**Background**

Biology and diagnostics laboratories mix small volumes of liquid in well plates, often for hours and unattended. They need a benchtop digital microplate shaker that gives every well the same motion, keeps to a set speed and stops when the time is up.

**Goals**

- Hold four ANSI/SLAS microplates (base 127.76 × 85.48 mm, 14.35 mm high), each up to 125 g when filled.
- Carry every well round a level circle of 2 to 3 mm diameter, without turning the plates.
- Run at any speed from 200 to 1,000 rpm with none to four plates aboard, and at up to 350 rpm with 3.5 kg of tube racks.
- Let one hand load or remove a plate with no more than 20 N.
- Time runs of up to 48 hours. Show time and speed in figures readable from 2 m.
- Stay where it is put on a smooth bench.

**Constraints**

- Bench space 290 mm wide and 430 mm deep, without the lead. Height 165 mm. Mass 15 kg at most, so that one person can move it.
- Tube-rack holders fasten with M5 screws on rectangles of 132 × 122 mm and 72 × 60 mm.
- Power comes from a 24 V, 2.5 A mains adapter with a 5.5 × 2.5 mm plug, centre positive.
- A 20 ml spill over the plates must not reach the drive or the electronics.
- Outer surfaces are wiped with water, mild detergent and 70% ethanol. The surface that carries the plates comes off with a hand screwdriver for washing.
- Room temperature 10 to 35 °C.
- 3,000 units a year.

The designer's answer:

### What 1,000 rpm does to a plate

I take the middle of the permitted circle: 2.5 mm diameter, a throw of 1.25 mm. At 1,000 rpm (104.7 rad/s) the acceleration is 0.00125 × 104.7² = 13.7 m/s², or 1.4 g. Three things follow.

- A 125 g plate pulls sideways with 0.125 × 13.7 = 1.7 N. A friction mat would need a coefficient above 1.4, so the plates must be gripped.
- The tray and its carrier weigh about 2.35 kg. With four plates, 2.85 kg pulls with 39 N, nearly a third of the finished shaker's weight. It has to be balanced.
- With 3.5 kg of racks, the bearings carry (2.35 + 3.5) × 9.81 = 57 N downward.

I design the drive for 1,200 rpm to keep a margin.

### Going round without turning

| Choice | Option | Verdict |
|---|---|---|
| Guiding the table | One crank and four 3 mm steel rods, 70 mm long | Bending stress 3Edδ/L² = 480 MPa each way, 60,000 times an hour. Thinner rods resist turning far less, by the fourth power of their diameter |
| | Two parallel cranks | Twice a turn the throws line up with the two axes, and the second crank can reverse |
| | **Three parallel cranks, not in line** | No dead centre; the table cannot turn |
| Motor position | Under the driven crank | A 41 mm motor below the bearings raises a 146 mm shaker to 187 mm; the limit is 165 |
| | **Beside it, with a belt** | The motor hangs in a window of the base |
| Shaking force | Heavy base alone | Leaves 39 N turning on the bench |
| | **Weights opposite the crank pins** | Leaves the change in load and a small rocking couple |

The driven crank stands at the back and two idlers at the front, 110 mm apart. A 30 mm pulley drives a 90 mm one through a 3 mm round belt. A 4,000 rpm motor thus gives 1,333 rpm, and its 0.0625 N·m becomes 0.19 N·m at the crank.

### Balancing a load that changes

I balance for four plates: 2,850 g × 1.25 mm = 3,560 g·mm. Half comes from a window cast in the large pulley on the pin's side, and a quarter from a weight on each idler. The sum then acts under the tray's middle.

An empty tray at 1,000 rpm leaves 0.5 × 13.7 = 7 N. Racks of 3.5 kg at 350 rpm leave 5 N.

The weights run about 48 mm below the table's centre of mass, so a rocking couple of 39 N × 0.048 m = 1.9 N·m remains. The shaker's 126 N weight resists tipping with about 11 N·m. Most of that weight is the iron base: its 214 × 300 × 15 mm plate, less the motor window, is 0.92 dm³, or 6.6 kg.

### Cranks that must agree

Three cranks guide one more motion than they need to, so unequal throws would load the bearings. The pins are ground alike, within 0.02 mm. The drive plate has 5 mm holes for the M4 screws of its bearing cups. These are tightened while the table orbits, so the cups find their own centres.

The load turns with the shafts, so every outer ring needs a tight seat: bores of 25.985 and 29.985 mm in iron, and 25.975 mm in the aluminium cups. Aluminium grows away from the steel ring by about 0.005 mm between 20 and 35 °C. A wave washer of 30 N takes the end play out of each shaft.

### Gripping a plate with one hand

Each corner bay has two fixed rims, 10 mm above the tray floor, and two sprung leaves opposite. The leaves are 0.18 mm spring strip and press a seated plate with an estimated 2.9 to 4.5 N, against the 1.7 N pull. The user pushes the plate level against both leaves above the rims, then lowers it. Six identical two-leaf clips serve the four bays.

### Keeping liquid above the deck

The table's four standoffs must pass through the housing top. Each moves inside a 14 mm hole in a moulded collar that rises 9 mm above the deck. Liquid leaves the tray's open corners outside an 11 mm kerb. What drips through the rack holes lands inside the kerb and leaves by two drains. Even if all 20 ml stayed there, it would stand 20,000 / (196 × 211) = 0.5 mm deep.

The deck's screw holes are blind, silicone seals deck and bezel, and one unbroken film covers the keys. Hoods shelter the switch and socket at the back.

### Pieces, materials and processes at 3,000 a year

| Pieces | Material | Process and what it asks |
|---|---|---|
| Two housings, bezel, clip bars | ABS; bars PA6 | Injection moulding: even walls, draft, cored bosses, a slide for the back wall |
| Feet | NBR rubber | Moulding: one cored hole |
| Keypad overlay | PC film | Warm embossing and trimming: shallow keys |
| Tray, deck plate, kerb, inlet and motor plates | Steel DC01 | Laser cutting, with bends in tray and kerb; powder coat or zinc. Tray bends are milled square inside so that plates lie flat |
| Spring clips | Stainless spring steel 301 | Stamping, 18,000 a year: generous bend radii |
| Base, weighted pulley | Cast iron | Casting, then machining: 2° draft, stock on seats |
| Eccentrics | Steel C45 | Turning, milling, grinding |
| Counterweights | Sintered steel | Pressing: one level, no undercut |
| Motor pulley, bearing cups | Aluminium 6061-T6 | Turning |
| Drive plate | Aluminium 5052-H32 | Laser cutting, tapping |
| Control board | FR4 | Etching, placing, soldering |

Bought parts include the brushless motor with Hall sensors, shielded 6000 and 6200 bearings, belt, standoffs, rocker switch, DC socket, displays, key switches and fasteners.

### Order of assembly

1. Press the lower bearings into the base and fit their circlips. Press an upper bearing on each eccentric, then press the pair into its well. Add wave washers and shaft circlips from below.
2. Fit the weighted pulley, counterweights, motor and belt.
3. Put the bearing cups on the crank pins, then the drive plate. Tighten the cups while it orbits, and add the standoffs.
4. Screw the DC socket's plate into the tub, then lower the drive onto the tub's two moulded pins. Fit the switch, then the feet, whose screws clamp the tub's floor against the base.
5. Build the upper housing with deck, kerb, bezel, board and overlay. Plug in both harnesses and close it with six screws from below.
6. Screw the clips to the tray and the tray to the standoffs.

### Check against the brief

| Target | Verdict |
|---|---|
| Four SLAS plates of 125 g | Four bays: met. Grip to be tested: estimated 2.9 N or more a leaf against 1.7 N |
| Circle 2 to 3 mm, no turning | Met: 2.5 mm on three parallel cranks |
| 200 to 1,000 rpm | Top speed met: 1,333 rpm by ratio, and the estimated 15 W needs at most 15 / 104.7 = 0.14 N·m of the crank's 0.19; steady low speed to be tested with the firmware |
| 3.5 kg at 350 rpm | Met with racks centred: 57 / 3 = 19 N on each crank bearing, where a 6000 takes 0.25 × 1,960 = 490 N along its axis. Racks to one side to be tested |
| Loading within 20 N | To be tested: estimated 15 N in and 14 N out, but 29 N in if the clip's floor gives nothing. That give must be worked out before release; if it is too small, the leaves must be softer and their grip worked out again |
| 48 h timer, readable from 2 m | Range of the display met: 99 h 59 min. Timing and reading to be tested: on the 28° slope, 14.2 mm digits look about 10 mm high to someone standing 2 m away, or 17′ where 16′ is the usual minimum. If that fails, they must be taller |
| Stays put | Missed if 3.5 kg of racks are run at full speed: 41 N left over at 1,000 rpm, 59 N at 1,200. Within the brief's loads and speeds to be tested: 7 N, against 126 N of weight |
| 290 × 430 × 165 mm | Met: 260 × 388 × 146 mm, over hoods and clips |
| 15 kg | Met: 12.8 kg |
| M5 rack patterns | Met: threads at 132 × 122 and 72 × 60 mm in the tray. A flat holder wider than 80 mm or longer than 75 mm, so any on the larger pattern, needs the clips in its way unscrewed first |
| 24 V, 2.5 A | To be tested: estimated draw 15 W of 60 W |
| 20 ml spill | Not met yet: liquid creeping down a standoff would pass inside its collar, so each needs a drip disc under the tray, which isn't in the model. To be tested with the discs: 0.5 mm of liquid against 9 mm collars |
| Wiping; tray off by hand | Wiping to be tested; tray met, four cross-recess screws |
| 10 to 35 °C | To be tested |
| 3,000 a year | Not shown: processes are chosen for it, suppliers' capacity is still to be asked |

I accept these weak spots:

- A plate cannot be dropped straight in; its flange would land behind the leaves' lips.
- A 300 g deep-well plate, if pressed with 2.9 N, is held by its leaf alone only to about 840 rpm.
- A new belt means opening the housing and lifting off the drive plate.

Two I do not accept. One is the lack of drip discs on the standoffs. The other is that nothing mechanical stops a user from running heavy racks at full speed. The shaker would then walk, and could fall off the bench: 3.5 kg at 1,000 rpm leaves 3.0 × 13.7 = 41 N, and at the drive's 1,200 rpm 3.0 × 19.7 = 59 N. Before release the control board must get an accelerometer that stops the motor before the feet slip; the model doesn't have it. Its circuit, its firmware and the level at which it trips have to be worked out: above the shake of an empty tray at 1,000 rpm, which leaves 7 N, and below the shake at which the feet slip. This cut-out must then be tested.

design.py (build123d, millimetres) builds the pieces and their assembly, and ends with product, the parts list, where each made piece names the folder of its shop programs. Its other words: bodies: what moves as one, the first standing still; joins: how the copies of a body hold; joints: a tree, each at 0 in the pose drawn; after: joints that move first; loose: taken away before the rest moves; loops: pins that close a linkage; couples: gears, screws, belts and cables; followers: pushed along until they touch; springs: their two ends; cables: drawn only; order: each copy with the way it comes from, and how far; show: about six seconds of the product at work; prop: only held or worked on; pushed: stays until it is moved on; in_place: wound, tied or threaded where it sits; limbs: a latch, tab or flap that bends as part of its piece; carries: the load of its use; yearly: how many are made in a year; spec: the ratings, loads, sizes and flows of such a product; turn: leaves its place by turning; harnesses: wires and cables with their ends, holds and runs, cut to length; tolerances: datums, sizes and fits that matter, by piece. Part 1 of 2:

FILE: design.py
"""Digital microplate shaker: four bays, 2.5 mm orbit, 150 to 1200 rpm, 24 V."""
import functools
import math

from build123d import *


UP, DOWN = (Align.CENTER, Align.CENTER, Align.MIN), (Align.CENTER, Align.CENTER, Align.MAX)
M3_CLEAR, M4_CLEAR = 3.4, 4.5
M3_SUNK, M4_SUNK = (5.5, 1.65), (8.4, 2.7)  # ISO 7046 heads: diameter, height


def tan(degrees):
    return math.tan(math.radians(degrees))


def pair(x, y):
    return [(-x, y), (x, y)]


def four(x, y):
    return pair(x, -y) + pair(x, y)


# Housing
HALF, FRONT, BACK, CORNER, WALL = 130, -230, 153, 13, 2.5
BOTTOM, FLOOR, BOTTOM_R = 18, 21, 3
TUCK_SIDE, TUCK_FRONT, TUCK_BACK = 3.5, 23, 2  # how far the tub draws in toward its bottom
SLOPE = 28
SEAM_LOW, SEAM_HIGH, SEAM_FLAT = 52, 89, 15
SEAM_KNEE = FRONT + SEAM_FLAT
SEAM_RUN = (SEAM_HIGH - SEAM_LOW) / tan(SLOPE)
SEAM_LAND = 0.5  # each half's draft runs on this far past the seam
LIP_IN, LIP_H, LIP_PLAY = 1.4, 2.5, 0.2
DECK_Z, PANEL_KNEE, SKIRT_LEAN = 108, -150.5, 1.5
NOSE_Z, NOSE_BEVEL, BEVEL_DROP, BLEND = 63.5, 50, 3.5, 2
CASE_X, CASE_YS, CASE_BOSS = 115.5, (-192, -60, 128), 15  # six case screws
CASE_SCREWS = [(x, y, min(DECK_Z, DECK_Z + (y - PANEL_KNEE) * tan(SLOPE)) - CASE_BOSS) for row in CASE_YS for x, y in pair(CASE_X, row)]
WELL_D, PILLAR_D, BOSS_D, CASE_PILOT, CASE_HOLE = 7.4, 11, 7, 2.8, 3.9
SMALL_BOSS_D, SMALL_PILOT, SMALL_HOLE = 6, 2.3, 3.3  # for 2.9 tapping screws
FEET = pair(99, -166) + pair(91, 110)
FOOT_D, FOOT_TOP_D = 52, 45
FOOT_WEB, FOOT_BORE = 8.5, 17  # nearly solid, 70 Shore A: the shaker rings on its feet near 32 Hz, well above 1200 rpm
SLEEVE_D, SLEEVE_L, SLEEVE_HOLE = 10, 10, 11.5  # a foot's screw is tight on a sleeve and squeezes the web by 18%
BASE_SCREWS, FLOOR_HOLE = pair(90, -100) + pair(90, 50), 6.5
BASE_PINS, BASE_PIN, BASE_PIN_HOLE = pair(70, 0), (8, 6, 8), 8.5  # root, tip, height: two hollow cones on the tub's floor locate the base
VENTS, VENT, VENT_PITCH, VENTS_AT = 17, (18, 2.5), 8, (0, -191)  # under the board: air, the buzzer's sound and spills get out

# Back wall: sizes in its own plane, seen from behind
BACK_PLANE = Plane((0, BACK - TUCK_BACK, BOTTOM), x_dir=(-1, 0, 0), z_dir=(0, SEAM_HIGH + SEAM_LAND - BOTTOM, -TUCK_BACK))
SWITCH_AT, SWITCH_CUT = (-67, 36.5), (13, 19.6)
INLET_AT, INLET_WINDOW, INLET_SCREW_X = (78, 39.5), (27, 31), 18
INLET_PLATE, INLET_T, SOCKET_HOLE = (46, 37), 3, 12.2
HOODS = [(SWITCH_AT[0], 33, 24, 59, 9), (INLET_AT[0], 61, 20, 63, 22)]  # middle, width, foot, crown, radius
HOOD_T, HOOD_OUT, PORT_DRAFT = 2.2, 5, 3.5
INLET_SCREWS = [(INLET_AT[0] + x, INLET_AT[1]) for x, _ in pair(INLET_SCREW_X, 0)]

# In the bought rocker switch a sprung plunger rides over the fulcrum of a see-saw blade and snaps it onto the contact
ROCKER_Z, ROCKER_TILT, ROCKER_STEM, ROCKER_BORE = 1, 10, (4, 7.5), 2.8
PLUNGER_D, PLUNGER_TIP_R, PLUNGER_TRAVEL = 2.6, 1, 0.5
CLICK_WIRE, CLICK_COILS, CLICK_FREE, CLICK_FITTED = 0.35, 8, 8, 5  # the plunger's coil spring
BLADE, BLADE_Z, BLADE_TILT, CONTACT_X, SWITCH_FLOOR = (16.5, 4.8, 0.4), -9.5, 8, 7, -11
BLADE_EAR_X, BLADE_EAR_H = 3, 4.5  # the rocker's stem stops on these ears, and frees a stuck contact by them

# Deck
DECK, DECK_R, DECK_T, DECK_PLAY = (228, 282), 10, 1.5, 0.6
DECK_SCREWS, DECK_BOSS, DECK_PILOT = four(70, 97), 10.5, 9  # blind, so that the housing is shut under the deck plate
DAM_D, DAM_BORE, DAM_H, DECK_HOLE = 18, 14, 9, 19.5  # a collar on the housing rises through the deck plate round each standoff and keeps spills out
DECK_STUD_AT, STUD_D = (0, 0), 5  # the sprue's foot, cut off as high as the collars, stands in a hole of the deck plate
KERB, KERB_H, KERB_T, KERB_R = (200, 215), 11, 2, 1
KERB_DRAIN = (20, 2)  # in the middle of each side: what drips through the tray runs out over the deck
KERB_TAB, KERB_TAB_AT, KERB_TAB_PLAY = (8, 1.2), 60, 0.15  # two tabs a side stand in slots of the deck plate

# Control panel: sizes in its own plane, depths under its face
PANEL_DOWN = 48
PANEL = Plane(Pos(0, PANEL_KNEE, DECK_Z) * Rot(SLOPE, 0, 0) * Pos(0, -PANEL_DOWN))
BEZEL, BEZEL_R, BEZEL_RIM, BEZEL_SUNK = (222, 66), 7, 3.5, 3
BEZEL_FLANK, BEZEL_PLAY, BEZEL_SCREWS = 32, 0.2, four(99, 14)
OVERLAY, OVERLAY_R, OVERLAY_T, DOME_D, DOME_H = (207, 52.5), 1.5, 0.254, 10, 0.4
READOUTS, READOUT, DIGIT_PITCH = pair(32, 6.5), (50.3, 19, 8), 12.7
READOUT_PINS = [(2.54 * (k - 2.5), y) for y in (-7.62, 7.62) for k in range(6)]
KEYS, KEY_HOLE = [(x, -16.5) for x in (-51, -32, 13, 32, 51)], 10
KEY_PINS, KEY_H, KEY_TRAVEL = four(3.25, 2.25), 9.5, 0.25
KEY_GAP, KEY_RELIEF = 0.2, (15, 0.5)  # the film is free over this round and gives to 2 N
LAMP_AT, LAMP_D, LAMP_PINS, LAMP_LIFT = (63.5, 9.5), 3.4, pair(1.27, 0), 2
BOARD, BOARD_R, BOARD_T, BOARD_HOLE, PIN_HOLE, BOARD_DEPTH = (184, 44), 2, 1.6, 3.2, 1, BEZEL_SUNK - DOME_H + KEY_GAP + KEY_H
BOARD_SCREWS = pair(41.5, -16.5) + [(0, -16.5)] + pair(86, 16)
GATE_AT, GATE_D, GATE_HOLE = (0, 17), 4, 4.3  # the sprue's post on the bezel ends over a hole of the board, which takes its stub

# Tray: each corner bay takes an ANSI/SLAS microplate, 127.76 x 85.48, between two rims and two leaves
TRAY, TRAY_Z, TRAY_T, TRAY_H, TRAY_BEND = (235, 275), 122, 3, 13, 1.5  # the bends are milled square inside, so that a plate lies flat against the rims
RIM_SHORT, RIM_R, TRAY_CORNER = 12.5, 5, 7.5
TRAY_SCREWS, TRAY_SINK = four(80, 75), 9.6  # ISO 7046 M4, its head just under the face
RACK_HOLES = four(66, 61) + four(36, 30)  # M5, for tube rack holders
CLIPS = [Pos(x, y) * Rot(0, 0, 90) for x, y in four(22, 66.5)] + [Pos(x, y) for x, y in pair(69, 0)]
CLIP_L, CLIP_T, CLIP_FLOOR, CLIP_BEND, CLIP_LEAN = 40, 0.18, 8, 1.5, 25  # strip EN 10151 1.4310+C1300, tensile strength 1300 to 1500 MPa
CLIP_LEAF, CLIP_CURL, CLIP_CURL_R = 17.6, 150, 2.75
CLIP_EAR, CLIP_EAR_DROP, CLIP_RELIEF, CLIP_RELIEF_H = 5, 0.9, 0.8, 1.6  # a leaf's ends run straight on down, and between them it curves under the bar
CLIP_STRAP, CLIP_TONGUES = CLIP_L - 2 * (CLIP_EAR + CLIP_RELIEF), (37, 4.4)  # the floor's length; its two tongues lie in the bar's pocket
BAR, BAR_R, BAR_SCREW_X, BAR_SEAT, BAR_BORE, CLIP_WASHERS = (58, 9, 6.5), 2, 24.5, 1.7, 6.5, 1.3
BAR_RIB, BAR_RIDGE, CLIP_PINCH, SHUT_DRAFT = (7, 1.6), 0.8, 0.12, 3.5  # only two ridges clamp the floor, so that it bends with the leaves
STOPS, STOP_W, STOP_OUT, STOP_Z = pair(7, 0), 2.5, 5.7, 6  # ribs on the bar catch a leaf just past the loading travel
CLIP_SCREWS = [(clip * Pos(x, 0)).position for clip in CLIPS for x, _ in pair(BAR_SCREW_X, 0)]

# The user's 96-well plate to ANSI/SLAS 1 to 4, against the rims of the front right bay
SBS, SBS_R, SBS_FLANGE, SBS_BODY, SBS_WALL = (85.48, 127.76, 14.35), 3.18, 2.41, (82, 124), 1.2
SBS_WELL, SBS_WELLS, SBS_PITCH = (6.8, 10.7), (8, 12), 9
SBS_AT = ((TRAY[0] - SBS[0]) / 2 - TRAY_T, TRAY_T - (TRAY[1] - SBS[1]) / 2)
SBS_LIFT = TRAY_H - TRAY_T + 0.5  # just over the rims
WRIST, SBS_SWING = (-200, -200), -1.5  # at that height the hand brings it level against both lips, on a flat arc about this point

# Drive
THROW = 1.25  # ground alike on all three cranks
CRANKS = [(0, 58)] + pair(55, -58)  # the first is driven
BEARING_BORE, BEARING_D, BEARING_W, RING_SPLIT, BEARING_LIP = 10, 26, 8, 15.1, 22  # 6000, at the foot of each well and on each crank pin
MAIN_D, MAIN_W, MAIN_SPLIT = 30, 9, 16.4  # 6200, at the top of each well, pressed on a js5 seat
# The load turns with the cranks: outer rings are tight (within N7 in iron, P7 in aluminium, which grows), and the 6000s slide on their journals
WELL_BORE, MAIN_BORE, CUP_BORE, JOURNAL_D = BEARING_D - 0.015, MAIN_D - 0.015, BEARING_D - 0.025, BEARING_BORE - 0.01
BASE_HALF, BASE_FRONT, BASE_BACK, BASE_T, CAST_DRAFT = 107, -178, 122, 15, 2
HUB_D, HUB_H, BEARING_STEP, WELL_LEAD, WELL_RELIEF = 40, 38, 6, 1, BEARING_D + 0.2  # the base's bearing wells, from its underside
BEARING_TOP = FLOOR + HUB_H - WELL_LEAD
BEARING_ZS = (FLOOR + BEARING_STEP, BEARING_TOP - MAIN_W)
WAVE_WASHER = (10.2, 14.5, 1)  # as fitted: it loads a well's two bearings against each other with 30 N, so that the crank has no end play
BORE_GROOVE, SHAFT_GROOVE = (27.2, 1.3), (9.6, 1.1)  # DIN 472 26 and DIN 471 10
SHAFT_Z, COLLAR_Z, SEAT_Z, CRANK_Z, PIN_Z = 23, 60, 62, 80.5, 84
SHOULDER_D, COLLAR_D, SEAT_D, SEAT_PLAY, PIN_SHOULDER, PIN_SHORT, PIN_THREAD = 14.5, 20, 16, 0.03, 12.4, 0.3, 13
SET_Z, SEAT_FLAT, SEAT_FLAT_L = 5, 7, 7
BELT_Z, BELT_D, BIG_D, SMALL_D, BELT_SPAN = 75.5, 3, 90, 30, 114  # 3 to 1; the 400 belt is stretched 6%
GROOVE_W, GROOVE_RIM, PULLEY_W, WEIGHT_HUB_D = 3.3, 1, 9, 28
# Balance: the table and 0.5 kg of plates, 2.85 kg x 1.25 mm, half on the pulley and a quarter on each idler, so that the sum acts at the tray's middle
WEIGHT_ARC, PULLEY_WINDOW, IDLER_WEIGHT = 120, (20.5, 38.5), (28, 12)  # two radii; radius and height
MOTOR_AT, MOTOR_Z = (0, CRANKS[0][1] - BELT_SPAN), 67
MOTOR, MOTOR_PILOT, MOTOR_SHAFT, MOTOR_OUT, MOTOR_FLAT, MOTOR_SCREWS = (42, 42, 41), 22, 5, 21, 2, four(15.5, 15.5)  # NEMA 17 face
MOTOR_WINDOW, POST_Y, POST_D, POST_THREAD, MOTOR_PLATE, MOTOR_PLATE_T, MOTOR_SLIDE = 52, 39, 14, 11, (48, 100), 3, 6
POSTS = [(MOTOR_AT[0], MOTOR_AT[1] + side * POST_Y) for side in (-1, 1)]
SMALL_HUB_D, SMALL_HUB_H = 16, 7.5
CUP_D, CUP_FLOOR, CUP_PCD = 44, 2, 35
CUP_SCREWS = [(CUP_PCD / 2 * math.cos(a), CUP_PCD / 2 * math.sin(a)) for a in map(math.radians, (30, 150, 270))]
PLATE, PLATE_T, PLATE_Z, ACCESS_D = (176, 170), 5, PIN_Z + BEARING_W, 14
STANDOFF_L, STANDOFF_STUD, STANDOFF_THREAD = TRAY_Z - PLATE_Z - PLATE_T, 6, 8
TIE_MOUNTS, TIE_MOUNT_H = [(-30, 106, 0), (30, 106, 0), (96, 20, 90), (96, -95, 90), (14, -118, 90)], 5


def outline(inset, low, high, front=0.0, back=0.0):
    """The edges of the housing's plan, which steps from height low at the nose to high behind it. inset: of the sides, of the corner radius."""
    x, y0, y1, r = HALF - inset[0], FRONT + inset[0] + front, BACK - inset[0] + back, CORNER - inset[1]
    bulge = r * (1 - math.sqrt(0.5))
    with BuildLine():
        curves = [Line((r - x, y0, low), (x - r, y0, low)), Line((r - x, y1, high), (x - r, y1, high))]
        for s in (-1, 1):
            side = [(s * x, y0 + r, low), (s * x, y0 + r + SEAM_FLAT - CORNER, low), (s * x, SEAM_KNEE + SEAM_RUN, high), (s * x, y1 - r, high)]
            curves += [ThreePointArc((s * (x - r), y0, low), (s * (x - bulge), y0 + bulge, low), side[0]), *[Line(a, b) for a, b in zip(side, side[1:])],
                       ThreePointArc(side[-1], (s * (x - bulge), y1 - bulge, high), (s * (x - r), y1, high))]
    return [curve.edge() for curve in curves]


def walled(*plans):
    """A solid with straight walls from each outline to the next."""
    walls = [Face.make_surface_from_curves(a, b) for lower, upper in zip(plans, plans[1:]) for a, b in zip(lower, upper)]
    return Solid(Shell([*walls, Face(Wire(plans[0])), Face(Wire(plans[-1]))]))


def under_seam(lift=0.0):
    with BuildPart() as under:
        with BuildSketch(Plane.YZ):
            Polygon((-300, -50), (300, -50), (300, SEAM_HIGH + lift), (SEAM_KNEE + SEAM_RUN, SEAM_HIGH + lift), (SEAM_KNEE, SEAM_LOW + lift), (-300, SEAM_LOW + lift), align=None)
        extrude(amount=200, both=True)
    return under.part


def pilot(d, depth):
    """A cored hole for a tapping screw, from its mouth along +z."""
    return Solid.make_cone(d / 2 + 0.05, d / 2 + 0.05 - depth * tan(0.55), depth)


def lip_band(inset, low, high):
    with BuildPart() as band:
        with BuildSketch():
            with Locations((0, (FRONT + BACK) / 2)):
                RectangleRounded(2 * (HALF - inset), BACK - FRONT - 2 * inset, CORNER - inset)
        extrude(amount=DECK_Z)
        add(under_seam(high), mode=Mode.INTERSECT)
        add(under_seam(low), mode=Mode.SUBTRACT)
    return band.part


@functools.cache
def tub_body(wall):
    """The tub, solid and drafted from its stepped seam; with a wall, the room inside it."""
    rake = wall / 5
    with BuildPart() as body:
        add(walled(outline((wall + TUCK_SIDE, wall), BOTTOM, BOTTOM, TUCK_FRONT - TUCK_SIDE + rake, TUCK_SIDE - TUCK_BACK),
                   outline((wall, wall), SEAM_LOW + SEAM_LAND, SEAM_HIGH + SEAM_LAND, rake),
                   outline((wall - 0.8, wall), DECK_Z, DECK_Z, rake)))
        if wall:
            split(bisect_by=Plane.XY.offset(BOTTOM + (FLOOR - BOTTOM) * wall / WALL))
        else:
            fillet(body.faces().sort_by(Axis.Z)[0].edges(), BOTTOM_R)
    return body.part


def tub_wells():
    """The screw wells, the hollows of the base's pins and the holes in the floor."""
    with BuildPart() as wells:
        for x, y, z in CASE_SCREWS:
            with BuildSketch(Plane((x, y, z - WALL))):
                Circle(WELL_D / 2)
            extrude(amount=BOTTOM - 1 - z + WALL, taper=-1)
            with Locations((x, y, z)):
                Cylinder(CASE_HOLE / 2, WALL, align=DOWN)
        for places, d in ((FEET, SLEEVE_HOLE), (BASE_SCREWS, FLOOR_HOLE)):
            with Locations(*[(x, y, FLOOR) for x, y in places]):
                Cylinder(d / 2, FLOOR - BOTTOM + 1, align=DOWN)
        with Locations(*[(x, y, BOTTOM) for x, y in BASE_PINS]):
            Cone(BASE_PIN[0] / 2 - 1.5, BASE_PIN[1] / 2 - 1.5, FLOOR - BOTTOM + BASE_PIN[2] - 2, align=UP)
        with BuildSketch(Plane.XY.offset(FLOOR)):
            with Locations(VENTS_AT), GridLocations(VENT_PITCH, 0, VENTS, 1):
                SlotOverall(*VENT, rotation=90)
        extrude(amount=BOTTOM - FLOOR - 1, taper=-2)
    return wells.part


def tub_ports():
    """Cut-outs for the rocker switch and the inlet plate, with the plate's two countersunk holes."""
    with BuildPart() as ports:
        inner = BACK_PLANE.offset(-WALL - 0.1)
        with BuildSketch(inner):
            with Locations(SWITCH_AT):
                Rectangle(*SWITCH_CUT)
            with Locations(INLET_AT):
                Rectangle(*INLET_WINDOW)
            with Locations(*INLET_SCREWS):
                Circle(M3_CLEAR / 2 - 0.1)
        extrude(amount=WALL + 1, taper=-PORT_DRAFT)
        with Locations(*[BACK_PLANE * Pos(x, y, -M3_SUNK[1]) for x, y in INLET_SCREWS]):
            Cone(3 / 2, 3 / 2 + 2, 2, align=UP)
    return ports.part


def hood(middle, width, foot, crown, radius):
    """An arch over switch or socket that keeps drips off."""
    with BuildPart() as guard:
        for out in (-0.5, HOOD_OUT):
            thin = out * tan(PORT_DRAFT)
            with BuildSketch(BACK_PLANE.offset(out)):
                with Locations((middle, foot)):
                    for inset, mode in ((thin, Mode.ADD), (HOOD_T - thin, Mode.SUBTRACT)):
                        RectangleRounded(width - 2 * inset, 2 * (crown - foot - inset), radius - inset, mode=mode)
                with Locations((middle, foot + thin)):
                    Rectangle(2 * width, crown, align=(Align.CENTER, Align.MAX), mode=Mode.SUBTRACT)
        loft(ruled=True)
    return guard.part


def tub_pillars():
    with BuildPart() as pillars:
        for x, y, z in CASE_SCREWS:
            with BuildSketch(Plane((x, y, z))):
                Circle(PILLAR_D / 2)
            extrude(amount=FLOOR - 1 - z, taper=-1)
            with BuildSketch(Plane((x + math.copysign(9, x), y, z - 12))):
                Rectangle(10, 1.2)  # a rib ties each pillar to the wall
            extrude(amount=FLOOR - 1 - z + 12, taper=-0.55)
        with Locations(*[(x, y, FLOOR) for x, y in BASE_PINS]):
            Cone(BASE_PIN[0] / 2, BASE_PIN[1] / 2, BASE_PIN[2], align=UP)
        add(tub_body(WALL / 2), mode=Mode.INTERSECT)
    return pillars.part


def make_lower_housing():
    with BuildPart() as tub:
        add(tub_body(0))
        add(under_seam(), mode=Mode.INTERSECT)
        add(lip_band(LIP_IN, 0, LIP_H))
        add(tub_body(WALL), mode=Mode.SUBTRACT)
        add(tub_pillars())
        add([hood(*sizes) for sizes in HOODS])
        add([tub_wells(), tub_ports()], mode=Mode.SUBTRACT)
    return tub.part


def crease(body, edge):
    """The angle at which two faces meet."""
    a, b = [face.normal_at(edge @ 0.5) for face in body.faces() if edge in face.edges()]
    return a.get_angle(b)


@functools.cache
def top_body(wall):
    """The upper housing, solid: skirt, bevelled deck and bevelled slope; with a wall, the room inside it."""
    nose_y, rise = FRONT + CORNER, tan(NOSE_BEVEL)
    reach = CORNER + 2 - wall / math.sin(math.radians(NOSE_BEVEL))
    low, high, side = NOSE_Z - 2 * rise, NOSE_Z + 8.5 * rise, HALF - CORNER
    with BuildPart() as roof:
        with BuildSketch(Plane.XZ.offset(-nose_y)):
            Polygon((0, -300), (side + reach, -300), (side + reach, low), (side + reach - 10.5, high), (0, high), align=None)
            mirror(about=Plane.YZ)
        extrude(amount=450, dir=PANEL.y_dir)
        with BuildSketch(Plane((side, nose_y, 0), x_dir=(1, 0, 0), z_dir=(0, -1, 0))) as nose:
            Polygon((0, -300), (reach, -300), (reach, low), (reach - 10.5, high), (0, high), align=None)
        corner = revolve(axis=Axis((side, nose_y, 0), (0, 0, -1)), revolution_arc=90, mode=Mode.PRIVATE)
        add([corner, corner.mirror(Plane.YZ)])
        extrude(nose.sketch.rotate(Axis((side, nose_y, 0), (0, 0, -1)), 90), amount=2 * side, dir=(-1, 0, 0))
        split(bisect_by=PANEL.offset(-wall), keep=Keep.BOTTOM)
    with BuildPart() as deck:
        for x, y, r, z in ((HALF + 1, BACK + 1, CORNER + 1, 0), (HALF + 1, BACK + 1, CORNER + 1, DECK_Z - BEVEL_DROP - wall), (DECK[0] / 2 + 1.5, DECK[1] / 2 + 1.5, DECK_R + 1.5, DECK_Z - wall)):
            with BuildSketch(Plane.XY.offset(z)):
                with Locations((0, y)):
                    RectangleRounded(2 * x, 450, r, align=(Align.CENTER, Align.MAX))
        loft(ruled=True)
    with BuildPart() as body:
        add(walled(outline((wall + 1, wall + 1), SEAM_LOW - 10, SEAM_LOW - 10), outline((wall, wall), SEAM_LOW - SEAM_LAND, SEAM_HIGH - SEAM_LAND),
                   outline((wall + SKIRT_LEAN, wall + SKIRT_LEAN), DECK_Z + 10, DECK_Z + 10)))
        add(roof.part, mode=Mode.INTERSECT)
        add(deck.part, mode=Mode.INTERSECT)
        if not wall:
            fillet([e for e in body.edges() if (e @ 0.5).Z > SEAM_LOW and crease(body.part, e) > 8], BLEND)
    return body.part


def dish(grow, top, bottom):
    """The bezel's tapered outline between two depths, in the panel's plane."""
    with BuildPart() as form:
        for depth in (top, bottom):
            with BuildSketch(Plane.XY.offset(-depth)):
                RectangleRounded(*[size + 2 * (grow - depth * tan(BEZEL_FLANK)) for size in BEZEL], BEZEL_R + grow - 0.4 * depth)
        loft(ruled=True)
    return form.part


def dams():
    """The four collars and the sprue's foot."""
    with BuildPart() as collars:
        with BuildSketch(Plane.XY.offset(DECK_Z - DECK_T)):
            with Locations(*TRAY_SCREWS):
                Circle(DAM_D / 2)
            with Locations(DECK_STUD_AT):
                Circle(STUD_D / 2)
        extrude(amount=DECK_T + DAM_H, taper=1)
    return collars.part


def top_recesses():
    """The seats of deck plate and bezel, with their openings and screw holes."""
    with BuildPart() as cuts:
        with BuildSketch(Plane.XY.offset(DECK_Z - DECK_T)):
            RectangleRounded(DECK[0] + 2 * DECK_PLAY, DECK[1] + 2 * DECK_PLAY, DECK_R + DECK_PLAY)
        extrude(amount=DECK_T + 1, taper=-1)
        add(dams(), mode=Mode.SUBTRACT)
        with BuildSketch(Plane.XY.offset(DECK_Z - DECK_T - WALL)):
            with Locations(*TRAY_SCREWS):
                Circle(DAM_BORE / 2)
        extrude(amount=WALL + DECK_T + DAM_H, taper=-1)
        with Locations(*[(x, y, DECK_Z - DECK_T) for x, y in DECK_SCREWS]):
            add(pilot(SMALL_PILOT, DECK_PILOT), rotation=(180, 0, 0))
        add(PANEL * dish(BEZEL_PLAY, -1, BOARD_DEPTH))
        under = PANEL.offset(-BOARD_DEPTH - WALL - 0.5)
        for plane, grow in ((under, 0), (Plane(under.origin + Vector(0, 0, 4), under.x_dir, under.z_dir), 0.4)):
            with BuildSketch(plane):
                with Locations((0, -0.8)):
                    RectangleRounded(BOARD[0] + 3 + grow, BOARD[1] + 3.5 + grow, 2)
        loft(ruled=True)
        for x, y in BEZEL_SCREWS:
            with BuildSketch(Plane(PANEL.from_local_coords((x, y, -BOARD_DEPTH - WALL / 2)) - Vector(0, 0, 3))):
                SlotOverall(SMALL_HOLE + 1, SMALL_HOLE - 0.1, rotation=90)
            extrude(amount=6, taper=-1)
    return cuts.part


def make_upper_housing():
    with BuildPart() as inside:
        add(PANEL * dish(BEZEL_PLAY + 3, 1, BOARD_DEPTH + WALL))
        for x, y, z in CASE_SCREWS:
            with BuildSketch(Plane((x, y, z))):
                Circle(BOSS_D / 2)
            extrude(amount=CASE_BOSS, taper=-1)
        with BuildSketch(Plane.XY.offset(DECK_Z - DECK_T - WALL)):
            RectangleRounded(*DECK, DECK_R)
        extrude(amount=WALL, taper=-45)
        with BuildSketch(Plane.XY.offset(DECK_Z - DECK_T - DECK_BOSS)):
            with Locations(*DECK_SCREWS):
                Circle(SMALL_BOSS_D / 2)
        extrude(amount=DECK_BOSS, taper=-1)
        add(top_body(WALL / 2), mode=Mode.INTERSECT)
    with BuildPart() as top:
        add(top_body(0))
        add([top_body(WALL), under_seam()], mode=Mode.SUBTRACT)
        add(lip_band(LIP_IN - LIP_PLAY, -1, LIP_H + LIP_PLAY), mode=Mode.SUBTRACT)
        add([inside.part, dams()])
        add(top_recesses(), mode=Mode.SUBTRACT)
        with Locations(*CASE_SCREWS):
            add(pilot(CASE_PILOT, CASE_BOSS - 3), mode=Mode.SUBTRACT)
    return top.part


def bezel_front():
    """The bezel's sunk floor, the keys' reliefs, and the openings for readouts, lamp and keys."""
    back = Plane.XY.offset(-BEZEL_SUNK - WALL)
    with BuildPart() as cuts:
        with BuildSketch():
            RectangleRounded(BEZEL[0] - 2 * BEZEL_RIM, BEZEL[1] - 2 * BEZEL_RIM, BEZEL_R - BEZEL_RIM + 1)
        with BuildSketch(Plane.XY.offset(-BEZEL_SUNK)):
            RectangleRounded(OVERLAY[0] + 1, OVERLAY[1] + 1, 2)
        loft(ruled=True)
        with Locations(*[(x, y, -BEZEL_SUNK) for x, y in KEYS]):
            Cylinder(KEY_RELIEF[0] / 2, KEY_RELIEF[1], align=DOWN)
        with BuildSketch(back):
            with Locations(*READOUTS):
                Rectangle(READOUT[0] + 1, READOUT[1] + 1)
            with Locations(*KEYS):
                Circle(KEY_HOLE / 2)
            with Locations(LAMP_AT):
                Circle(LAMP_D / 2 + 0.4)
        extrude(amount=WALL, taper=-1)
    return cuts.part


def make_bezel():
    with BuildPart() as bezel:
        add(dish(0, 0, BEZEL_SUNK + WALL))
        with BuildSketch(Plane.XY.offset(-BOARD_DEPTH)):
            with Locations(*BOARD_SCREWS, *BEZEL_SCREWS):
                Circle(SMALL_BOSS_D / 2)
            with Locations(GATE_AT):
                Circle(GATE_D / 2)
        extrude(amount=BOARD_DEPTH - BEZEL_SUNK - WALL, taper=-1)
        with Locations(*[(x, y, -BOARD_DEPTH) for x, y in BOARD_SCREWS + BEZEL_SCREWS]):
            add(pilot(SMALL_PILOT, BOARD_DEPTH - BEZEL_SUNK - 1), mode=Mode.SUBTRACT)
        add(bezel_front(), mode=Mode.SUBTRACT)
    return bezel.part


def make_overlay():
    """One unbroken film; its print, which leaves windows for readouts and lamp, is left off."""
    with BuildPart() as overlay:
        with BuildSketch():
            RectangleRounded(*OVERLAY, OVERLAY_R)
        extrude(amount=OVERLAY_T)
        for z, mode in ((OVERLAY_T, Mode.ADD), (0, Mode.SUBTRACT)):  # embossed keys
            with Locations(*[(x, y, z) for x, y in KEYS]):
                Cone(DOME_D / 2 + DOME_H, DOME_D / 2, DOME_H, align=UP, mode=mode)
    return overlay.part


def make_control_board():
    """Its top, with the electronics, faces into the housing, so that x runs against the panel's."""
    pins = [(x + u, y + v) for places, legs in ((READOUTS, READOUT_PINS), (KEYS, KEY_PINS), ([LAMP_AT], LAMP_PINS)) for x, y in places for u, v in legs]
    with BuildPart() as board:
        with BuildSketch():
            RectangleRounded(*BOARD, BOARD_R)
            with Locations(*[(-x, y) for x, y in BOARD_SCREWS]):
                Circle(BOARD_HOLE / 2, mode=Mode.SUBTRACT)
            with Locations(GATE_AT):
                Circle(GATE_HOLE / 2, mode=Mode.SUBTRACT)
            with Locations(*[(-x, y) for x, y in pins]):
                Circle(PIN_HOLE / 2, mode=Mode.SUBTRACT)
        extrude(amount=BOARD_T)
    return board.part


def make_foot():
    outer, top, seat, hole = FOOT_D / 2, FOOT_TOP_D / 2, BOTTOM - FOOT_WEB, 0.97 * SLEEVE_D / 2
    with BuildPart() as foot:
        with BuildSketch(Plane.XZ) as section:
            with BuildLine():
                Polyline((top, BOTTOM), (hole, BOTTOM), (hole, seat), (FOOT_BORE / 2, seat), (FOOT_BORE / 2 + 0.5, 0), (outer, 0), (outer, 1.5))
                RadiusArc((outer, 1.5), (top, BOTTOM), -40)
            make_face()
            fillet(section.vertices().sort_by_distance((FOOT_BORE / 2, seat))[0], 0.8)
        revolve(axis=Axis.Z)
    return foot.part


def make_inlet_plate():
    with BuildPart() as plate:
        with BuildSketch():
            RectangleRounded(*INLET_PLATE, 2)
            Circle(SOCKET_HOLE / 2, mode=Mode.SUBTRACT)
            with Locations(*pair(INLET_SCREW_X, 0)):
                Circle(3 / 2, mode=Mode.SUBTRACT)
        extrude(amount=INLET_T)
    return plate.part


def make_deck_plate():
    with BuildPart() as deck:
        with BuildSketch():
            RectangleRounded(*DECK, DECK_R)
            with Locations(*TRAY_SCREWS):
                Circle(DECK_HOLE / 2, mode=Mode.SUBTRACT)
            with Locations(*DECK_SCREWS):
                Circle(M4_CLEAR / 2 - 0.25, mode=Mode.SUBTRACT)
            with Locations(DECK_STUD_AT):
                Circle(STUD_D / 2 + 0.5, mode=Mode.SUBTRACT)
            for places, turn in ((four(KERB_TAB_AT, (KERB[1] - KERB_T) / 2), 0), (four((KERB[0] - KERB_T) / 2, KERB_TAB_AT), 90)):
                with Locations(*places):
                    Rectangle(KERB_TAB[0] + 2 * KERB_TAB_PLAY, KERB_T + 2 * KERB_TAB_PLAY, rotation=turn, mode=Mode.SUBTRACT)
        extrude(amount=DECK_T)
    return deck.part


def make_kerb():
    """Half of the splash kerb: the front and one side."""
    x, y = KERB[0] / 2, KERB[1] / 2
    with BuildPart() as kerb:
        with BuildSketch() as plan:
            Polygon((-x, -y), (x, -y), (x, y - KERB_T), (x - KERB_T, y - KERB_T), (x - KERB_T, KERB_T - y), (-x, KERB_T - y), align=None)
            fillet(plan.vertices().sort_by_distance((x - KERB_T, KERB_T - y))[0], KERB_R)
            fillet(plan.vertices().sort_by_distance((x + KERB_T, -y - KERB_T))[0], KERB_R + KERB_T)
        extrude(amount=KERB_H)
        with Locations(*pair(KERB_TAB_AT, KERB_T / 2 - y), *[Pos(x - KERB_T / 2, s * KERB_TAB_AT) * Rot(0, 0, 90) for s in (-1, 1)]):
            Box(KERB_TAB[0], KERB_T, KERB_TAB[1], align=DOWN)
        with BuildSketch(Plane.YZ.offset(x)):
            RectangleRounded(KERB_DRAIN[0], 2 * KERB_DRAIN[1], 1)
        extrude(amount=-KERB_T, mode=Mode.SUBTRACT)
    return kerb.part


def rim(width, length):
    """One rim of the tray, along y at x = width / 2."""
    outer = TRAY_BEND + TRAY_T
    with BuildPart() as flange:
        with BuildSketch(Plane.XZ):
            with Locations((0, TRAY_H)):
                RectangleRounded(width, 2 * TRAY_H, outer)
                Rectangle(width - 2 * TRAY_T, 2 * (TRAY_H - TRAY_T), mode=Mode.SUBTRACT)
            with Locations((width / 2 - outer, 0)):
                Rectangle(outer, TRAY_H, align=(Align.MIN, Align.MIN), mode=Mode.INTERSECT)
        extrude(amount=length / 2 - RIM_SHORT, both=True)
        fillet(flange.edges().filter_by(Axis.X).group_by(Axis.Z)[-1], RIM_R)
    return flange.part


def make_tray():
    with BuildPart() as tray:
        with BuildSketch():
            RectangleRounded(*[size - 2 * (TRAY_BEND + TRAY_T) for size in TRAY], TRAY_CORNER)
        extrude(amount=TRAY_T)
        for turn in (0, 180):
            add(rim(*TRAY), rotation=(0, 0, turn))
            add(rim(*TRAY[::-1]), rotation=(0, 0, turn + 90))
        with Locations(*[(x, y, TRAY_T) for x, y in TRAY_SCREWS]):
            CounterSinkHole(M4_CLEAR / 2, TRAY_SINK / 2, counter_sink_angle=90)
        with Locations(*RACK_HOLES):
            Hole(5 / 2)
        with Locations(*CLIP_SCREWS):
            Hole(3 / 2)
    return tray.part


def make_spring_clip():
    with BuildPart() as clip:
        with BuildSketch(Plane.YZ):
            with BuildLine():
                sides = []
                for out in (0, CLIP_T):
                    floor = Line((0, CLIP_T - out), (CLIP_FLOOR / 2, CLIP_T - out))
                    root = JernArc(floor @ 1, floor % 1, CLIP_BEND + out, 90 - CLIP_LEAN)
                    leaf = PolarLine(root @ 1, CLIP_LEAF, 90 - CLIP_LEAN)
                    sides.append((floor @ 0, JernArc(leaf @ 1, leaf % 1, CLIP_CURL_R + out, CLIP_CURL) @ 1))
                for ends in zip(*sides):
                    Line(*ends)
            make_face()
            mirror(about=Plane.YZ)
        extrude(amount=CLIP_L / 2, both=True)
        with BuildSketch(Plane.XZ):
            with GridLocations(CLIP_STRAP + CLIP_RELIEF, 0, 2, 1):
                SlotOverall(2 * CLIP_RELIEF_H, CLIP_RELIEF, rotation=90)
            with GridLocations(CLIP_L - CLIP_EAR, 0, 2, 1):
                Rectangle(CLIP_EAR + CLIP_RELIEF, 2 * CLIP_RELIEF_H - CLIP_RELIEF)
        extrude(amount=CLIP_L, both=True, mode=Mode.SUBTRACT)
        Box(*CLIP_TONGUES, CLIP_T, align=UP)
        with Locations(*[Rot(0, 0, turn) * Pos(0, *list(leaf @ 0)[:2]) * Rot(90 - CLIP_LEAN, 0, 0) for turn in (0, 180)]), GridLocations(CLIP_L - CLIP_EAR, 0, 2, 1):
            Box(CLIP_EAR, 2 * CLIP_EAR_DROP, CLIP_T, align=UP)
    return clip.part


def bar_pocket():
    """Cored from below, but for a rib over each end of the clip's floor"""
    with BuildPart() as pocket:
        with BuildSketch():
            RectangleRounded(2 * BAR_SCREW_X - BAR_BORE - 4, CLIP_TONGUES[1] + 0.6, 1)
        extrude(amount=BAR[2] - 2, taper=1)
        with BuildSketch():
            with Locations(*pair((CLIP_STRAP - BAR_RIB[0]) / 2, 0)):
                RectangleRounded(*BAR_RIB, 0.5)
        extrude(amount=BAR[2], taper=-1, mode=Mode.SUBTRACT)
    return pocket.part


def bar_groove():
    """The room in which the clip's floor bends"""
    with BuildPart() as groove:
        with BuildSketch():
            Rectangle(CLIP_STRAP + 0.8, 2 * BAR[1])
        extrude(amount=BAR[2], taper=SHUT_DRAFT)
        with BuildSketch(Plane.YZ):
            Polygon((0, 0), (BAR[1], 0), (BAR[1], 4), (BAR_RIDGE / 2, CLIP_T - CLIP_PINCH), (0, CLIP_T - CLIP_PINCH), align=None)
            mirror(about=Plane.YZ)
        extrude(amount=BAR[0], both=True, mode=Mode.INTERSECT)
    return groove.part


def make_clip_bar():
    with BuildPart() as bar:
        with BuildSketch():
            RectangleRounded(BAR[0], BAR[1], BAR_R)
        extrude(amount=BAR[2], taper=1)
        chamfer(bar.faces().sort_by(Axis.Z)[-1].edges(), 0.4)
        for at in STOPS:
            for z, out in ((0, BAR[1] / 2), (STOP_Z, STOP_OUT), (BAR[2], STOP_OUT - 0.2)):
                with BuildSketch(Plane((*at, z))):
                    Rectangle(STOP_W - 2 * z * tan(SHUT_DRAFT), 2 * out)
            loft(ruled=True)
        add([bar_groove(), bar_pocket()], mode=Mode.SUBTRACT)
        with Locations(*[(x, y, BAR[2]) for x, y in pair(BAR_SCREW_X, 0)]):
            CounterBoreHole(M3_CLEAR / 2, BAR_BORE / 2, BAR[2] - BAR_SEAT)
    return bar.part


def base_casting(stock=0.0):
    """The base as cast, with stock on its underside and on top of wells and posts."""
    with BuildPart() as casting:
        with BuildSketch(Plane.XY.offset(-stock)):
            with Locations((0, (BASE_FRONT + BASE_BACK) / 2)):
                RectangleRounded(2 * (BASE_HALF + stock * tan(CAST_DRAFT)), BASE_BACK - BASE_FRONT + 2 * stock * tan(CAST_DRAFT), 10)
        extrude(amount=BASE_T + stock, taper=CAST_DRAFT)
        with BuildSketch(Plane.XY.offset(BASE_T)):
            with Locations(MOTOR_AT):
                RectangleRounded(MOTOR_WINDOW + 1, MOTOR_WINDOW + 1, 5)
        extrude(amount=-BASE_T - stock, taper=CAST_DRAFT, mode=Mode.SUBTRACT)
        for places, d, height in ((CRANKS, HUB_D, HUB_H), (POSTS, POST_D + 2, MOTOR_Z - FLOOR)):
            with BuildSketch(Plane.XY.offset(BASE_T)):
                with Locations(*places):
                    Circle(d / 2)
            extrude(amount=height - BASE_T + stock, taper=CAST_DRAFT)
        fillet([e for e in casting.edges().filter_by(GeomType.CIRCLE).filter_by_position(Axis.Z, BASE_T - 0.1, BASE_T + 0.1) if e.is_closed], 3)
    return casting.part


def make_base():
    with BuildPart() as base:
        add(base_casting())
        with Locations(*[(x, y, HUB_H) for x, y in CRANKS]):
            CounterBoreHole(BEARING_LIP / 2, WELL_BORE / 2, HUB_H - BEARING_STEP)
            Hole(WELL_RELIEF / 2, HUB_H - BEARING_STEP - BEARING_W)  # the lower bearing drops through to its own seat
            Hole(MAIN_BORE / 2, WELL_LEAD + MAIN_W)
            Cone(MAIN_BORE / 2, MAIN_BORE / 2 + WELL_LEAD * tan(30), WELL_LEAD, align=DOWN, mode=Mode.SUBTRACT)
        with Locations(*[(x, y, BEARING_STEP + BEARING_W) for x, y in CRANKS]):
            Cylinder(BORE_GROOVE[0] / 2, BORE_GROOVE[1], align=UP, mode=Mode.SUBTRACT)
        with Locations(*[(x, y, MOTOR_Z - FLOOR) for x, y in POSTS]):
            Hole(4 / 2, POST_THREAD)
        with Locations(*FEET, *BASE_SCREWS):
            Hole(5 / 2)
        with Locations(*BASE_PINS):
            Hole(BASE_PIN_HOLE / 2)
    return base.part


def make_eccentric():
    """Its pin stands THROW off the axis toward +x; the flat for the set screw lies on the same side."""
    z = lambda height: height - SHAFT_Z
    r, groove, seat, step = JOURNAL_D / 2, SHAFT_GROOVE[0] / 2, (SEAT_D - SEAT_PLAY) / 2, z(BEARING_ZS[0] - WAVE_WASHER[2])
    with BuildPart() as shaft:
        with BuildSketch(Plane.XZ):
            Polygon((0, 0), (r - 0.5, 0), (r, 0.5), (r, step - SHAFT_GROOVE[1]), (groove, step - SHAFT_GROOVE[1]), (groove, step), (r, step),
                    (r, z(BEARING_ZS[1]) - 1), (BEARING_BORE / 2, z(BEARING_ZS[1])), (BEARING_BORE / 2, z(BEARING_TOP)),
                    (SHOULDER_D / 2, z(BEARING_TOP)), (SHOULDER_D / 2, z(COLLAR_Z)), (COLLAR_D / 2, z(COLLAR_Z)), (COLLAR_D / 2, z(SEAT_Z)), (seat, z(SEAT_Z)),
                    (seat, z(CRANK_Z) - 0.5), (seat - 0.5, z(CRANK_Z)), (0, z(CRANK_Z)), align=None)
        revolve(axis=Axis.Z)
        with Locations((THROW, 0, z(CRANK_Z))):
            Cylinder(PIN_SHOULDER / 2, PIN_Z - CRANK_Z, align=UP)
            Cylinder(r, PLATE_Z - PIN_SHORT - CRANK_Z, align=UP)
        chamfer(shaft.edges().group_by(Axis.Z)[-1], 0.5)
        with Locations((THROW, 0, z(PLATE_Z - PIN_SHORT))):
            Hole(4 / 2, PIN_THREAD)
        with Locations((SEAT_FLAT + 1, 0, z(SEAT_Z) + SET_Z)):
            Box(2, SEAT_D, SEAT_FLAT_L, mode=Mode.SUBTRACT)
    return shaft.part


def belt_groove(pitch):
    with BuildPart() as groove:
        with BuildSketch(Plane.XZ):
            with Locations(((pitch - BELT_D) / 2, 0)):
                SlotOverall(3 * GROOVE_W, GROOVE_W, align=(Align.MIN, Align.CENTER))
        revolve(axis=Axis.Z)
    return groove.part


def set_screw_hole(z):
    return Solid.make_cylinder(4 / 2, WEIGHT_HUB_D / 2 + 1, Plane((0, 0, z), z_dir=(1, 0, 0)))


def sector(radius, side):
    return Polygon((0, 0), (side * radius, radius * tan(WEIGHT_ARC / 2)), (side * (radius + 1), 0), (side * radius, -radius * tan(WEIGHT_ARC / 2)), align=None, mode=Mode.PRIVATE)


def pulley_window(stock=0.0):
    """Cast in on the crank pin's side, so that the other side is the heavy one."""
    with BuildPart() as window:
        with BuildSketch(Plane.XY.offset(BELT_Z - PULLEY_W / 2 - SEAT_Z)) as plan:
            Circle(PULLEY_WINDOW[1])
            Circle(PULLEY_WINDOW[0], mode=Mode.SUBTRACT)
            add(sector(BIG_D, 1), mode=Mode.INTERSECT)
            fillet(plan.vertices(), 4)
        extrude(plan.sketch, amount=PULLEY_W + stock, dir=(0, 0, 1), taper=CAST_DRAFT)
        if stock:
            extrude(plan.sketch, amount=stock, dir=(0, 0, -1), taper=-CAST_DRAFT)
    return window.part


def make_weighted_pulley():
    with BuildPart() as pulley:
        Cylinder(WEIGHT_HUB_D / 2, BELT_Z - SEAT_Z, align=UP)
        with Locations((0, 0, BELT_Z - SEAT_Z)):
            Cylinder(BIG_D / 2 + GROOVE_RIM, PULLEY_W)
            add(belt_groove(BIG_D), mode=Mode.SUBTRACT)
        add([pulley_window(), set_screw_hole(SET_Z)], mode=Mode.SUBTRACT)
        Hole(SEAT_D / 2)
    return pulley.part


def counterweight_outline():
    radius = IDLER_WEIGHT[0]
    with BuildSketch() as plan:
        Circle(radius)
        add(sector(radius, -1), mode=Mode.INTERSECT)
        Circle(WEIGHT_HUB_D / 2)
        fillet([v for v in plan.vertices() if abs(v.Y) > 1], 3)
    return plan.sketch

def make_counterweight():
    with BuildPart() as weight:
        extrude(counterweight_outline(), amount=IDLER_WEIGHT[1], dir=(0, 0, 1))
        Hole(SEAT_D / 2)
        add(set_screw_hole(SET_Z), mode=Mode.SUBTRACT)
    return weight.part


def make_motor_pulley():
    with BuildPart() as pulley:
        Cylinder(SMALL_D / 2 + GROOVE_RIM, PULLEY_W - 1)
        Cylinder(SMALL_HUB_D / 2, (PULLEY_W - 1) / 2 + SMALL_HUB_H, align=UP)
        add(belt_groove(SMALL_D), mode=Mode.SUBTRACT)
        Hole(MOTOR_SHAFT / 2 + 0.01)
        add(set_screw_hole(SMALL_HUB_H), mode=Mode.SUBTRACT)
    return pulley.part


def make_motor_plate():
    with BuildPart() as plate:
        with BuildSketch():
            RectangleRounded(*MOTOR_PLATE, 8)
            Circle(MOTOR_PILOT / 2 + 0.2, mode=Mode.SUBTRACT)
            with Locations(*MOTOR_SCREWS):
                Circle(M3_CLEAR / 2, mode=Mode.SUBTRACT)
            with Locations((0, -POST_Y), (0, POST_Y)):  # slots to tension the belt
                SlotCenterToCenter(MOTOR_SLIDE, M4_CLEAR, rotation=90, mode=Mode.SUBTRACT)
        extrude(amount=MOTOR_PLATE_T)
    return plate.part


def make_bearing_cup():
    with BuildPart() as cup:
        Cylinder(CUP_D / 2, CUP_FLOOR + BEARING_W, align=UP)
        with Locations((0, 0, CUP_FLOOR + BEARING_W)):
            CounterBoreHole(BEARING_LIP / 2, CUP_BORE / 2, BEARING_W)
        with Locations(*CUP_SCREWS):
            Hole(4 / 2)
    return cup.part


def make_drive_plate():
    with BuildPart() as plate:
        with BuildSketch():
            RectangleRounded(*PLATE, 8)
            with Locations(*CRANKS):
                Circle(BEARING_LIP / 2, mode=Mode.SUBTRACT)
                with Locations(*CUP_SCREWS):
                    Circle(M4_CLEAR / 2 + 0.25, mode=Mode.SUBTRACT)
            with Locations(*TRAY_SCREWS):
                Circle(4 / 2, mode=Mode.SUBTRACT)
            with Locations(POSTS[1]):  # a driver reaches the motor plate's rear screw through this, to tension the belt
                Circle(ACCESS_D / 2, mode=Mode.SUBTRACT)
        extrude(amount=PLATE_T)
    return plate.part


# Bought parts

def ring(bore, outside, height):
    with BuildPart() as part:
        Cylinder(outside / 2, height, align=UP)
        Hole(bore / 2)
    return part.part


def bearing_rings(outside, width, split):
    with BuildPart() as inner:
        add(ring(BEARING_BORE, split, width))
        with Locations((0, 0, width / 2)):
            Torus(split / 2, 1.5)
    with BuildPart() as outer:
        add(ring(split + 0.1, outside, width))
        with Locations((0, 0, width / 2)):
            Torus(split / 2, 1.55, mode=Mode.SUBTRACT)
    return inner.part, outer.part


def cross_recess(d, top):
    with BuildPart() as cross:
        with BuildSketch(Plane.XY.offset(top)):
            Rectangle(d, 0.22 * d)
            Rectangle(0.22 * d, d)
        extrude(amount=-0.45 * d)
        with Locations((0, 0, top)):
            Cone(0.15 * d, 0.5 * d, 0.45 * d, align=DOWN, mode=Mode.INTERSECT)
    return cross.part


def pan_screw(d, length, head, high, point=0.0):
    tip = (0.1 * d, point) if point else (0.38 * d, 0.12 * d)
    with BuildPart() as screw:
        with BuildSketch(Plane.XZ):
            with BuildLine():
                Polyline((0.3 * head, high), (0, high), (0, -length), (tip[0], -length), (d / 2, tip[1] - length), (d / 2, 0), (head / 2, 0), (head / 2, 0.45 * high))
                TangentArc((head / 2, 0.45 * high), (0.3 * head, high), tangent=(0, 1))
            make_face()
        revolve(axis=Axis.Z)
        add(cross_recess(d, high), mode=Mode.SUBTRACT)
    return screw.part


def countersunk_screw(d, length, head, high):
    with BuildPart() as screw:
        with BuildSketch(Plane.XZ):
            Polygon((0, 0), (0, -length), (d / 2, -length), (d / 2, -high), (head / 2, (head - d) / 2 - high), (head / 2, 0), align=None)
        revolve(axis=Axis.Z)
        add(cross_recess(d, 0), mode=Mode.SUBTRACT)
    return screw.part


def make_clip_screw():
    """M3 x 6 with its captive spring washer and plain washer, which bears at z = 0."""
    with BuildPart() as screw:
        with Locations((0, 0, CLIP_WASHERS)):
            add(pan_screw(3, 6, 5.6, 2.4))
        Cylinder(5.4 / 2, CLIP_WASHERS, align=UP)
        Cylinder(6 / 2, 0.5, align=UP)
    return screw.part


def make_set_screw():
    with BuildPart() as screw:
        Cylinder(4 / 2, 6, align=DOWN)
        chamfer(screw.edges().group_by(Axis.Z)[0], 0.45)
        with BuildSketch():
            RegularPolygon(1, 6, major_radius=False)
        extrude(amount=-2.3, mode=Mode.SUBTRACT)
    return screw.part


def make_standoff():
    with BuildPart() as standoff:
        with BuildSketch():
            RegularPolygon(7 / 2, 6, major_radius=False, rotation=30)
        extrude(amount=STANDOFF_L)
        Cylinder(4 / 2, STANDOFF_STUD, align=DOWN)
        with Locations((0, 0, STANDOFF_L)):
            Hole(4 / 2, STANDOFF_THREAD)
    return standoff.part


def circlip(groove, band, lug, thick, gap):
    """band and lug are measured from the groove's floor: outward on a shaft, negative in a bore."""
    r = groove / 2
    with BuildPart() as clip:
        with BuildSketch():
            for reach in (lug, band):
                with BuildSketch(mode=Mode.ADD):
                    Circle(max(r, r + reach))
                    Circle(min(r, r + reach), mode=Mode.SUBTRACT)
                    if reach == lug:
                        Rectangle(gap + 2 * abs(lug), groove, align=(Align.CENTER, Align.MAX), mode=Mode.INTERSECT)
            Rectangle(gap, groove, align=(Align.CENTER, Align.MAX), mode=Mode.SUBTRACT)
        extrude(amount=thick)
    return clip.part


def make_motor():
    with BuildPart() as motor:
        Box(*MOTOR, align=DOWN)
        chamfer(motor.edges().filter_by(Axis.Z), 4)
        Cylinder(MOTOR_PILOT / 2, 2, align=UP)
        with Locations(*MOTOR_SCREWS):
            Hole(3 / 2, 4.5)
        with Locations((0, 0, 2)):
            Hole(MOTOR_SHAFT / 2 + 0.05, MOTOR[2] - 5)
    return motor.part


def make_motor_shaft():
    with BuildPart() as shaft:
        with Locations((0, 0, MOTOR_OUT)):
            Cylinder(MOTOR_SHAFT / 2, MOTOR_OUT + MOTOR[2] - 7, align=DOWN)
        with Locations((MOTOR_FLAT + 1, 0, MOTOR_OUT)):
            Box(2, MOTOR_SHAFT, 15, align=DOWN, mode=Mode.SUBTRACT)
    return shaft.part


def make_belt():
    a = math.asin((BIG_D - SMALL_D) / 2 / BELT_SPAN)
    big, small = [(d / 2 * math.cos(a), y - d / 2 * math.sin(a)) for d, y in ((BIG_D, 0), (SMALL_D, -BELT_SPAN))]
    with BuildPart() as belt:
        with BuildLine() as middle:
            run = Line(big, small)
            ThreePointArc(small, (0, -BELT_SPAN - SMALL_D / 2), (-small[0], small[1]))
            Line((-small[0], small[1]), (-big[0], big[1]))
            ThreePointArc((-big[0], big[1]), (0, BIG_D / 2), big)
        with BuildSketch(Plane(run @ 0, z_dir=run % 0)):
            Circle(BELT_D / 2)
        sweep(path=middle.wire())
    return belt.part


@functools.cache
def make_readout_segments(clock):
    """A clock's last two digits have their dots at the top, so that two dots part hours from minutes."""
    with BuildPart() as segments:
        with Locations((0, 0, READOUT[2] - 1)):
            Box(READOUT[0] - 1, READOUT[1] - 2, 1, align=DOWN)
        with BuildSketch(Plane.XY.offset(READOUT[2] - 1)):
            with GridLocations(DIGIT_PITCH, 0, 4, 1):
                with Locations(*[(y * tan(8), y) for y in (-6.4, 0, 6.4)]):
                    SlotOverall(5.4, 1.4)
                with Locations(*[(x + y * tan(8), y) for x, y in four(3.3, 3.2)]):
                    SlotOverall(5.2, 1.4, rotation=90 - 8)
            with Locations(*[Pos(DIGIT_PITCH * (k - 1.5), 0) * Rot(0, 0, 180 * (clock and k > 1)) * Pos(4.6, -6.6) for k in range(4)]):
                Circle(0.75)
        extrude(amount=1)
    return segments.part


def make_readout(clock):
    with BuildPart() as readout:
        Box(*READOUT, align=UP)
        add(make_readout_segments(clock), mode=Mode.SUBTRACT)
        with Locations(*READOUT_PINS):
            Cylinder(0.25, BOARD_T + 1.5, align=DOWN)
    return readout.part


def make_key_switch():
    with BuildPart() as switch:
        Box(6, 6, 3.5, align=UP)
        with Locations(*[(x, y, 1.3) for x, y in KEY_PINS]):
            Box(0.6, 0.6, 4.8, align=DOWN)
        with Locations((0, 0, 3.5)):
            Hole(1.85, 1.3)
    return switch.part


def make_key_button():
    with BuildPart() as button:
        with Locations((0, 0, KEY_H)):
            Cylinder(1.75, KEY_H - 2.7, align=DOWN)
    return button.part


def make_run_lamp():
    with BuildPart() as lamp:
        Cylinder(1.5, 5.2, align=UP)
        fillet(lamp.edges().group_by(Axis.Z)[-1], 1.4)
        Cylinder(1.9, 1, align=UP)
        with Locations(*LAMP_PINS):
            Box(0.5, 0.5, 4, align=DOWN)
    return lamp.part


def make_power_switch():
    with BuildPart() as housing:
        Box(21, 15, 2, align=UP)
        fillet(housing.edges().filter_by(Axis.Z), 1)
        chamfer(housing.faces().sort_by(Axis.Z)[-1].edges(), 0.5)
        Box(18.9, 12.7, 12.5, align=DOWN)
        with BuildSketch(Plane.XZ):  # snap wedges
            Polygon((9.4, -WALL), (10.3, -WALL - 0.1), (9.4, -8), align=None)
            mirror(about=Plane.YZ)
        extrude(amount=2.9, both=True)
        with Locations((0, 0, -4.6)):
            Box(16.9, 11.3, 10, align=UP, mode=Mode.SUBTRACT)
        with Locations((0, 0, SWITCH_FLOOR)):  # the blade's channel
            Box(BLADE[0] + 0.4, BLADE[1] + 0.2, 10, align=UP, mode=Mode.SUBTRACT)
        with Locations((0, 0, ROCKER_Z)):
            Cylinder(0.65, 12.2, rotation=(90, 0, 0), mode=Mode.SUBTRACT)
        with Locations((0, 0, -12.5), (CONTACT_X, 0, -12.5)):
            Box(0.8, 4.8, 7.5, align=DOWN)
        with BuildSketch(Plane.XZ):  # the blade's rest, its fulcrum on the middle tag and the contact on the outer tag
            for x in (-CONTACT_X, 0, CONTACT_X):
                Polygon((x - 0.8, SWITCH_FLOOR), (x + 0.8, SWITCH_FLOOR), (x, BLADE_Z - abs(x) * tan(BLADE_TILT)), align=None)
        extrude(amount=BLADE[1] / 2, both=True)
    return housing.part


def make_rocker():
    with BuildPart() as rocker:
        with BuildSketch(Plane.XZ):
            Circle(8.3)
            Polygon((0, 1.3), (-8.3, 2.8), (-8.3, -2), (8.3, -2), (8.3, 2.8), align=None, mode=Mode.INTERSECT)
        extrude(amount=5.5, both=True)
        Cylinder(0.6, 12.1, rotation=(90, 0, 0))
        Cylinder(ROCKER_STEM[0] / 2, ROCKER_STEM[1], align=DOWN)
        Cylinder(ROCKER_BORE / 2, ROCKER_STEM[1], align=DOWN, mode=Mode.SUBTRACT)
    return rocker.part


def make_switch_plunger():
    """From the spring's end down to the tipped blade."""
    drop = (ROCKER_Z - BLADE_Z) * math.cos(math.radians(BLADE_TILT)) - BLADE[2] - PLUNGER_TIP_R
    length = drop / math.cos(math.radians(ROCKER_TILT + BLADE_TILT)) - CLICK_FITTED
    with BuildPart() as plunger:
        Cylinder(PLUNGER_D / 2, ROCKER_STEM[1] - CLICK_FITTED, align=DOWN)
        Cylinder(PLUNGER_TIP_R, length, align=DOWN)
        with Locations((0, 0, -length)):
            Sphere(PLUNGER_TIP_R)
    return plunger.part


def make_contact_blade():
    with BuildPart() as blade:
        Box(*BLADE, align=UP)
        with Locations(*pair(BLADE_EAR_X, 0)):
            Box(BLADE[2], BLADE[1] / 2, BLADE_EAR_H, align=UP)
    return blade.part
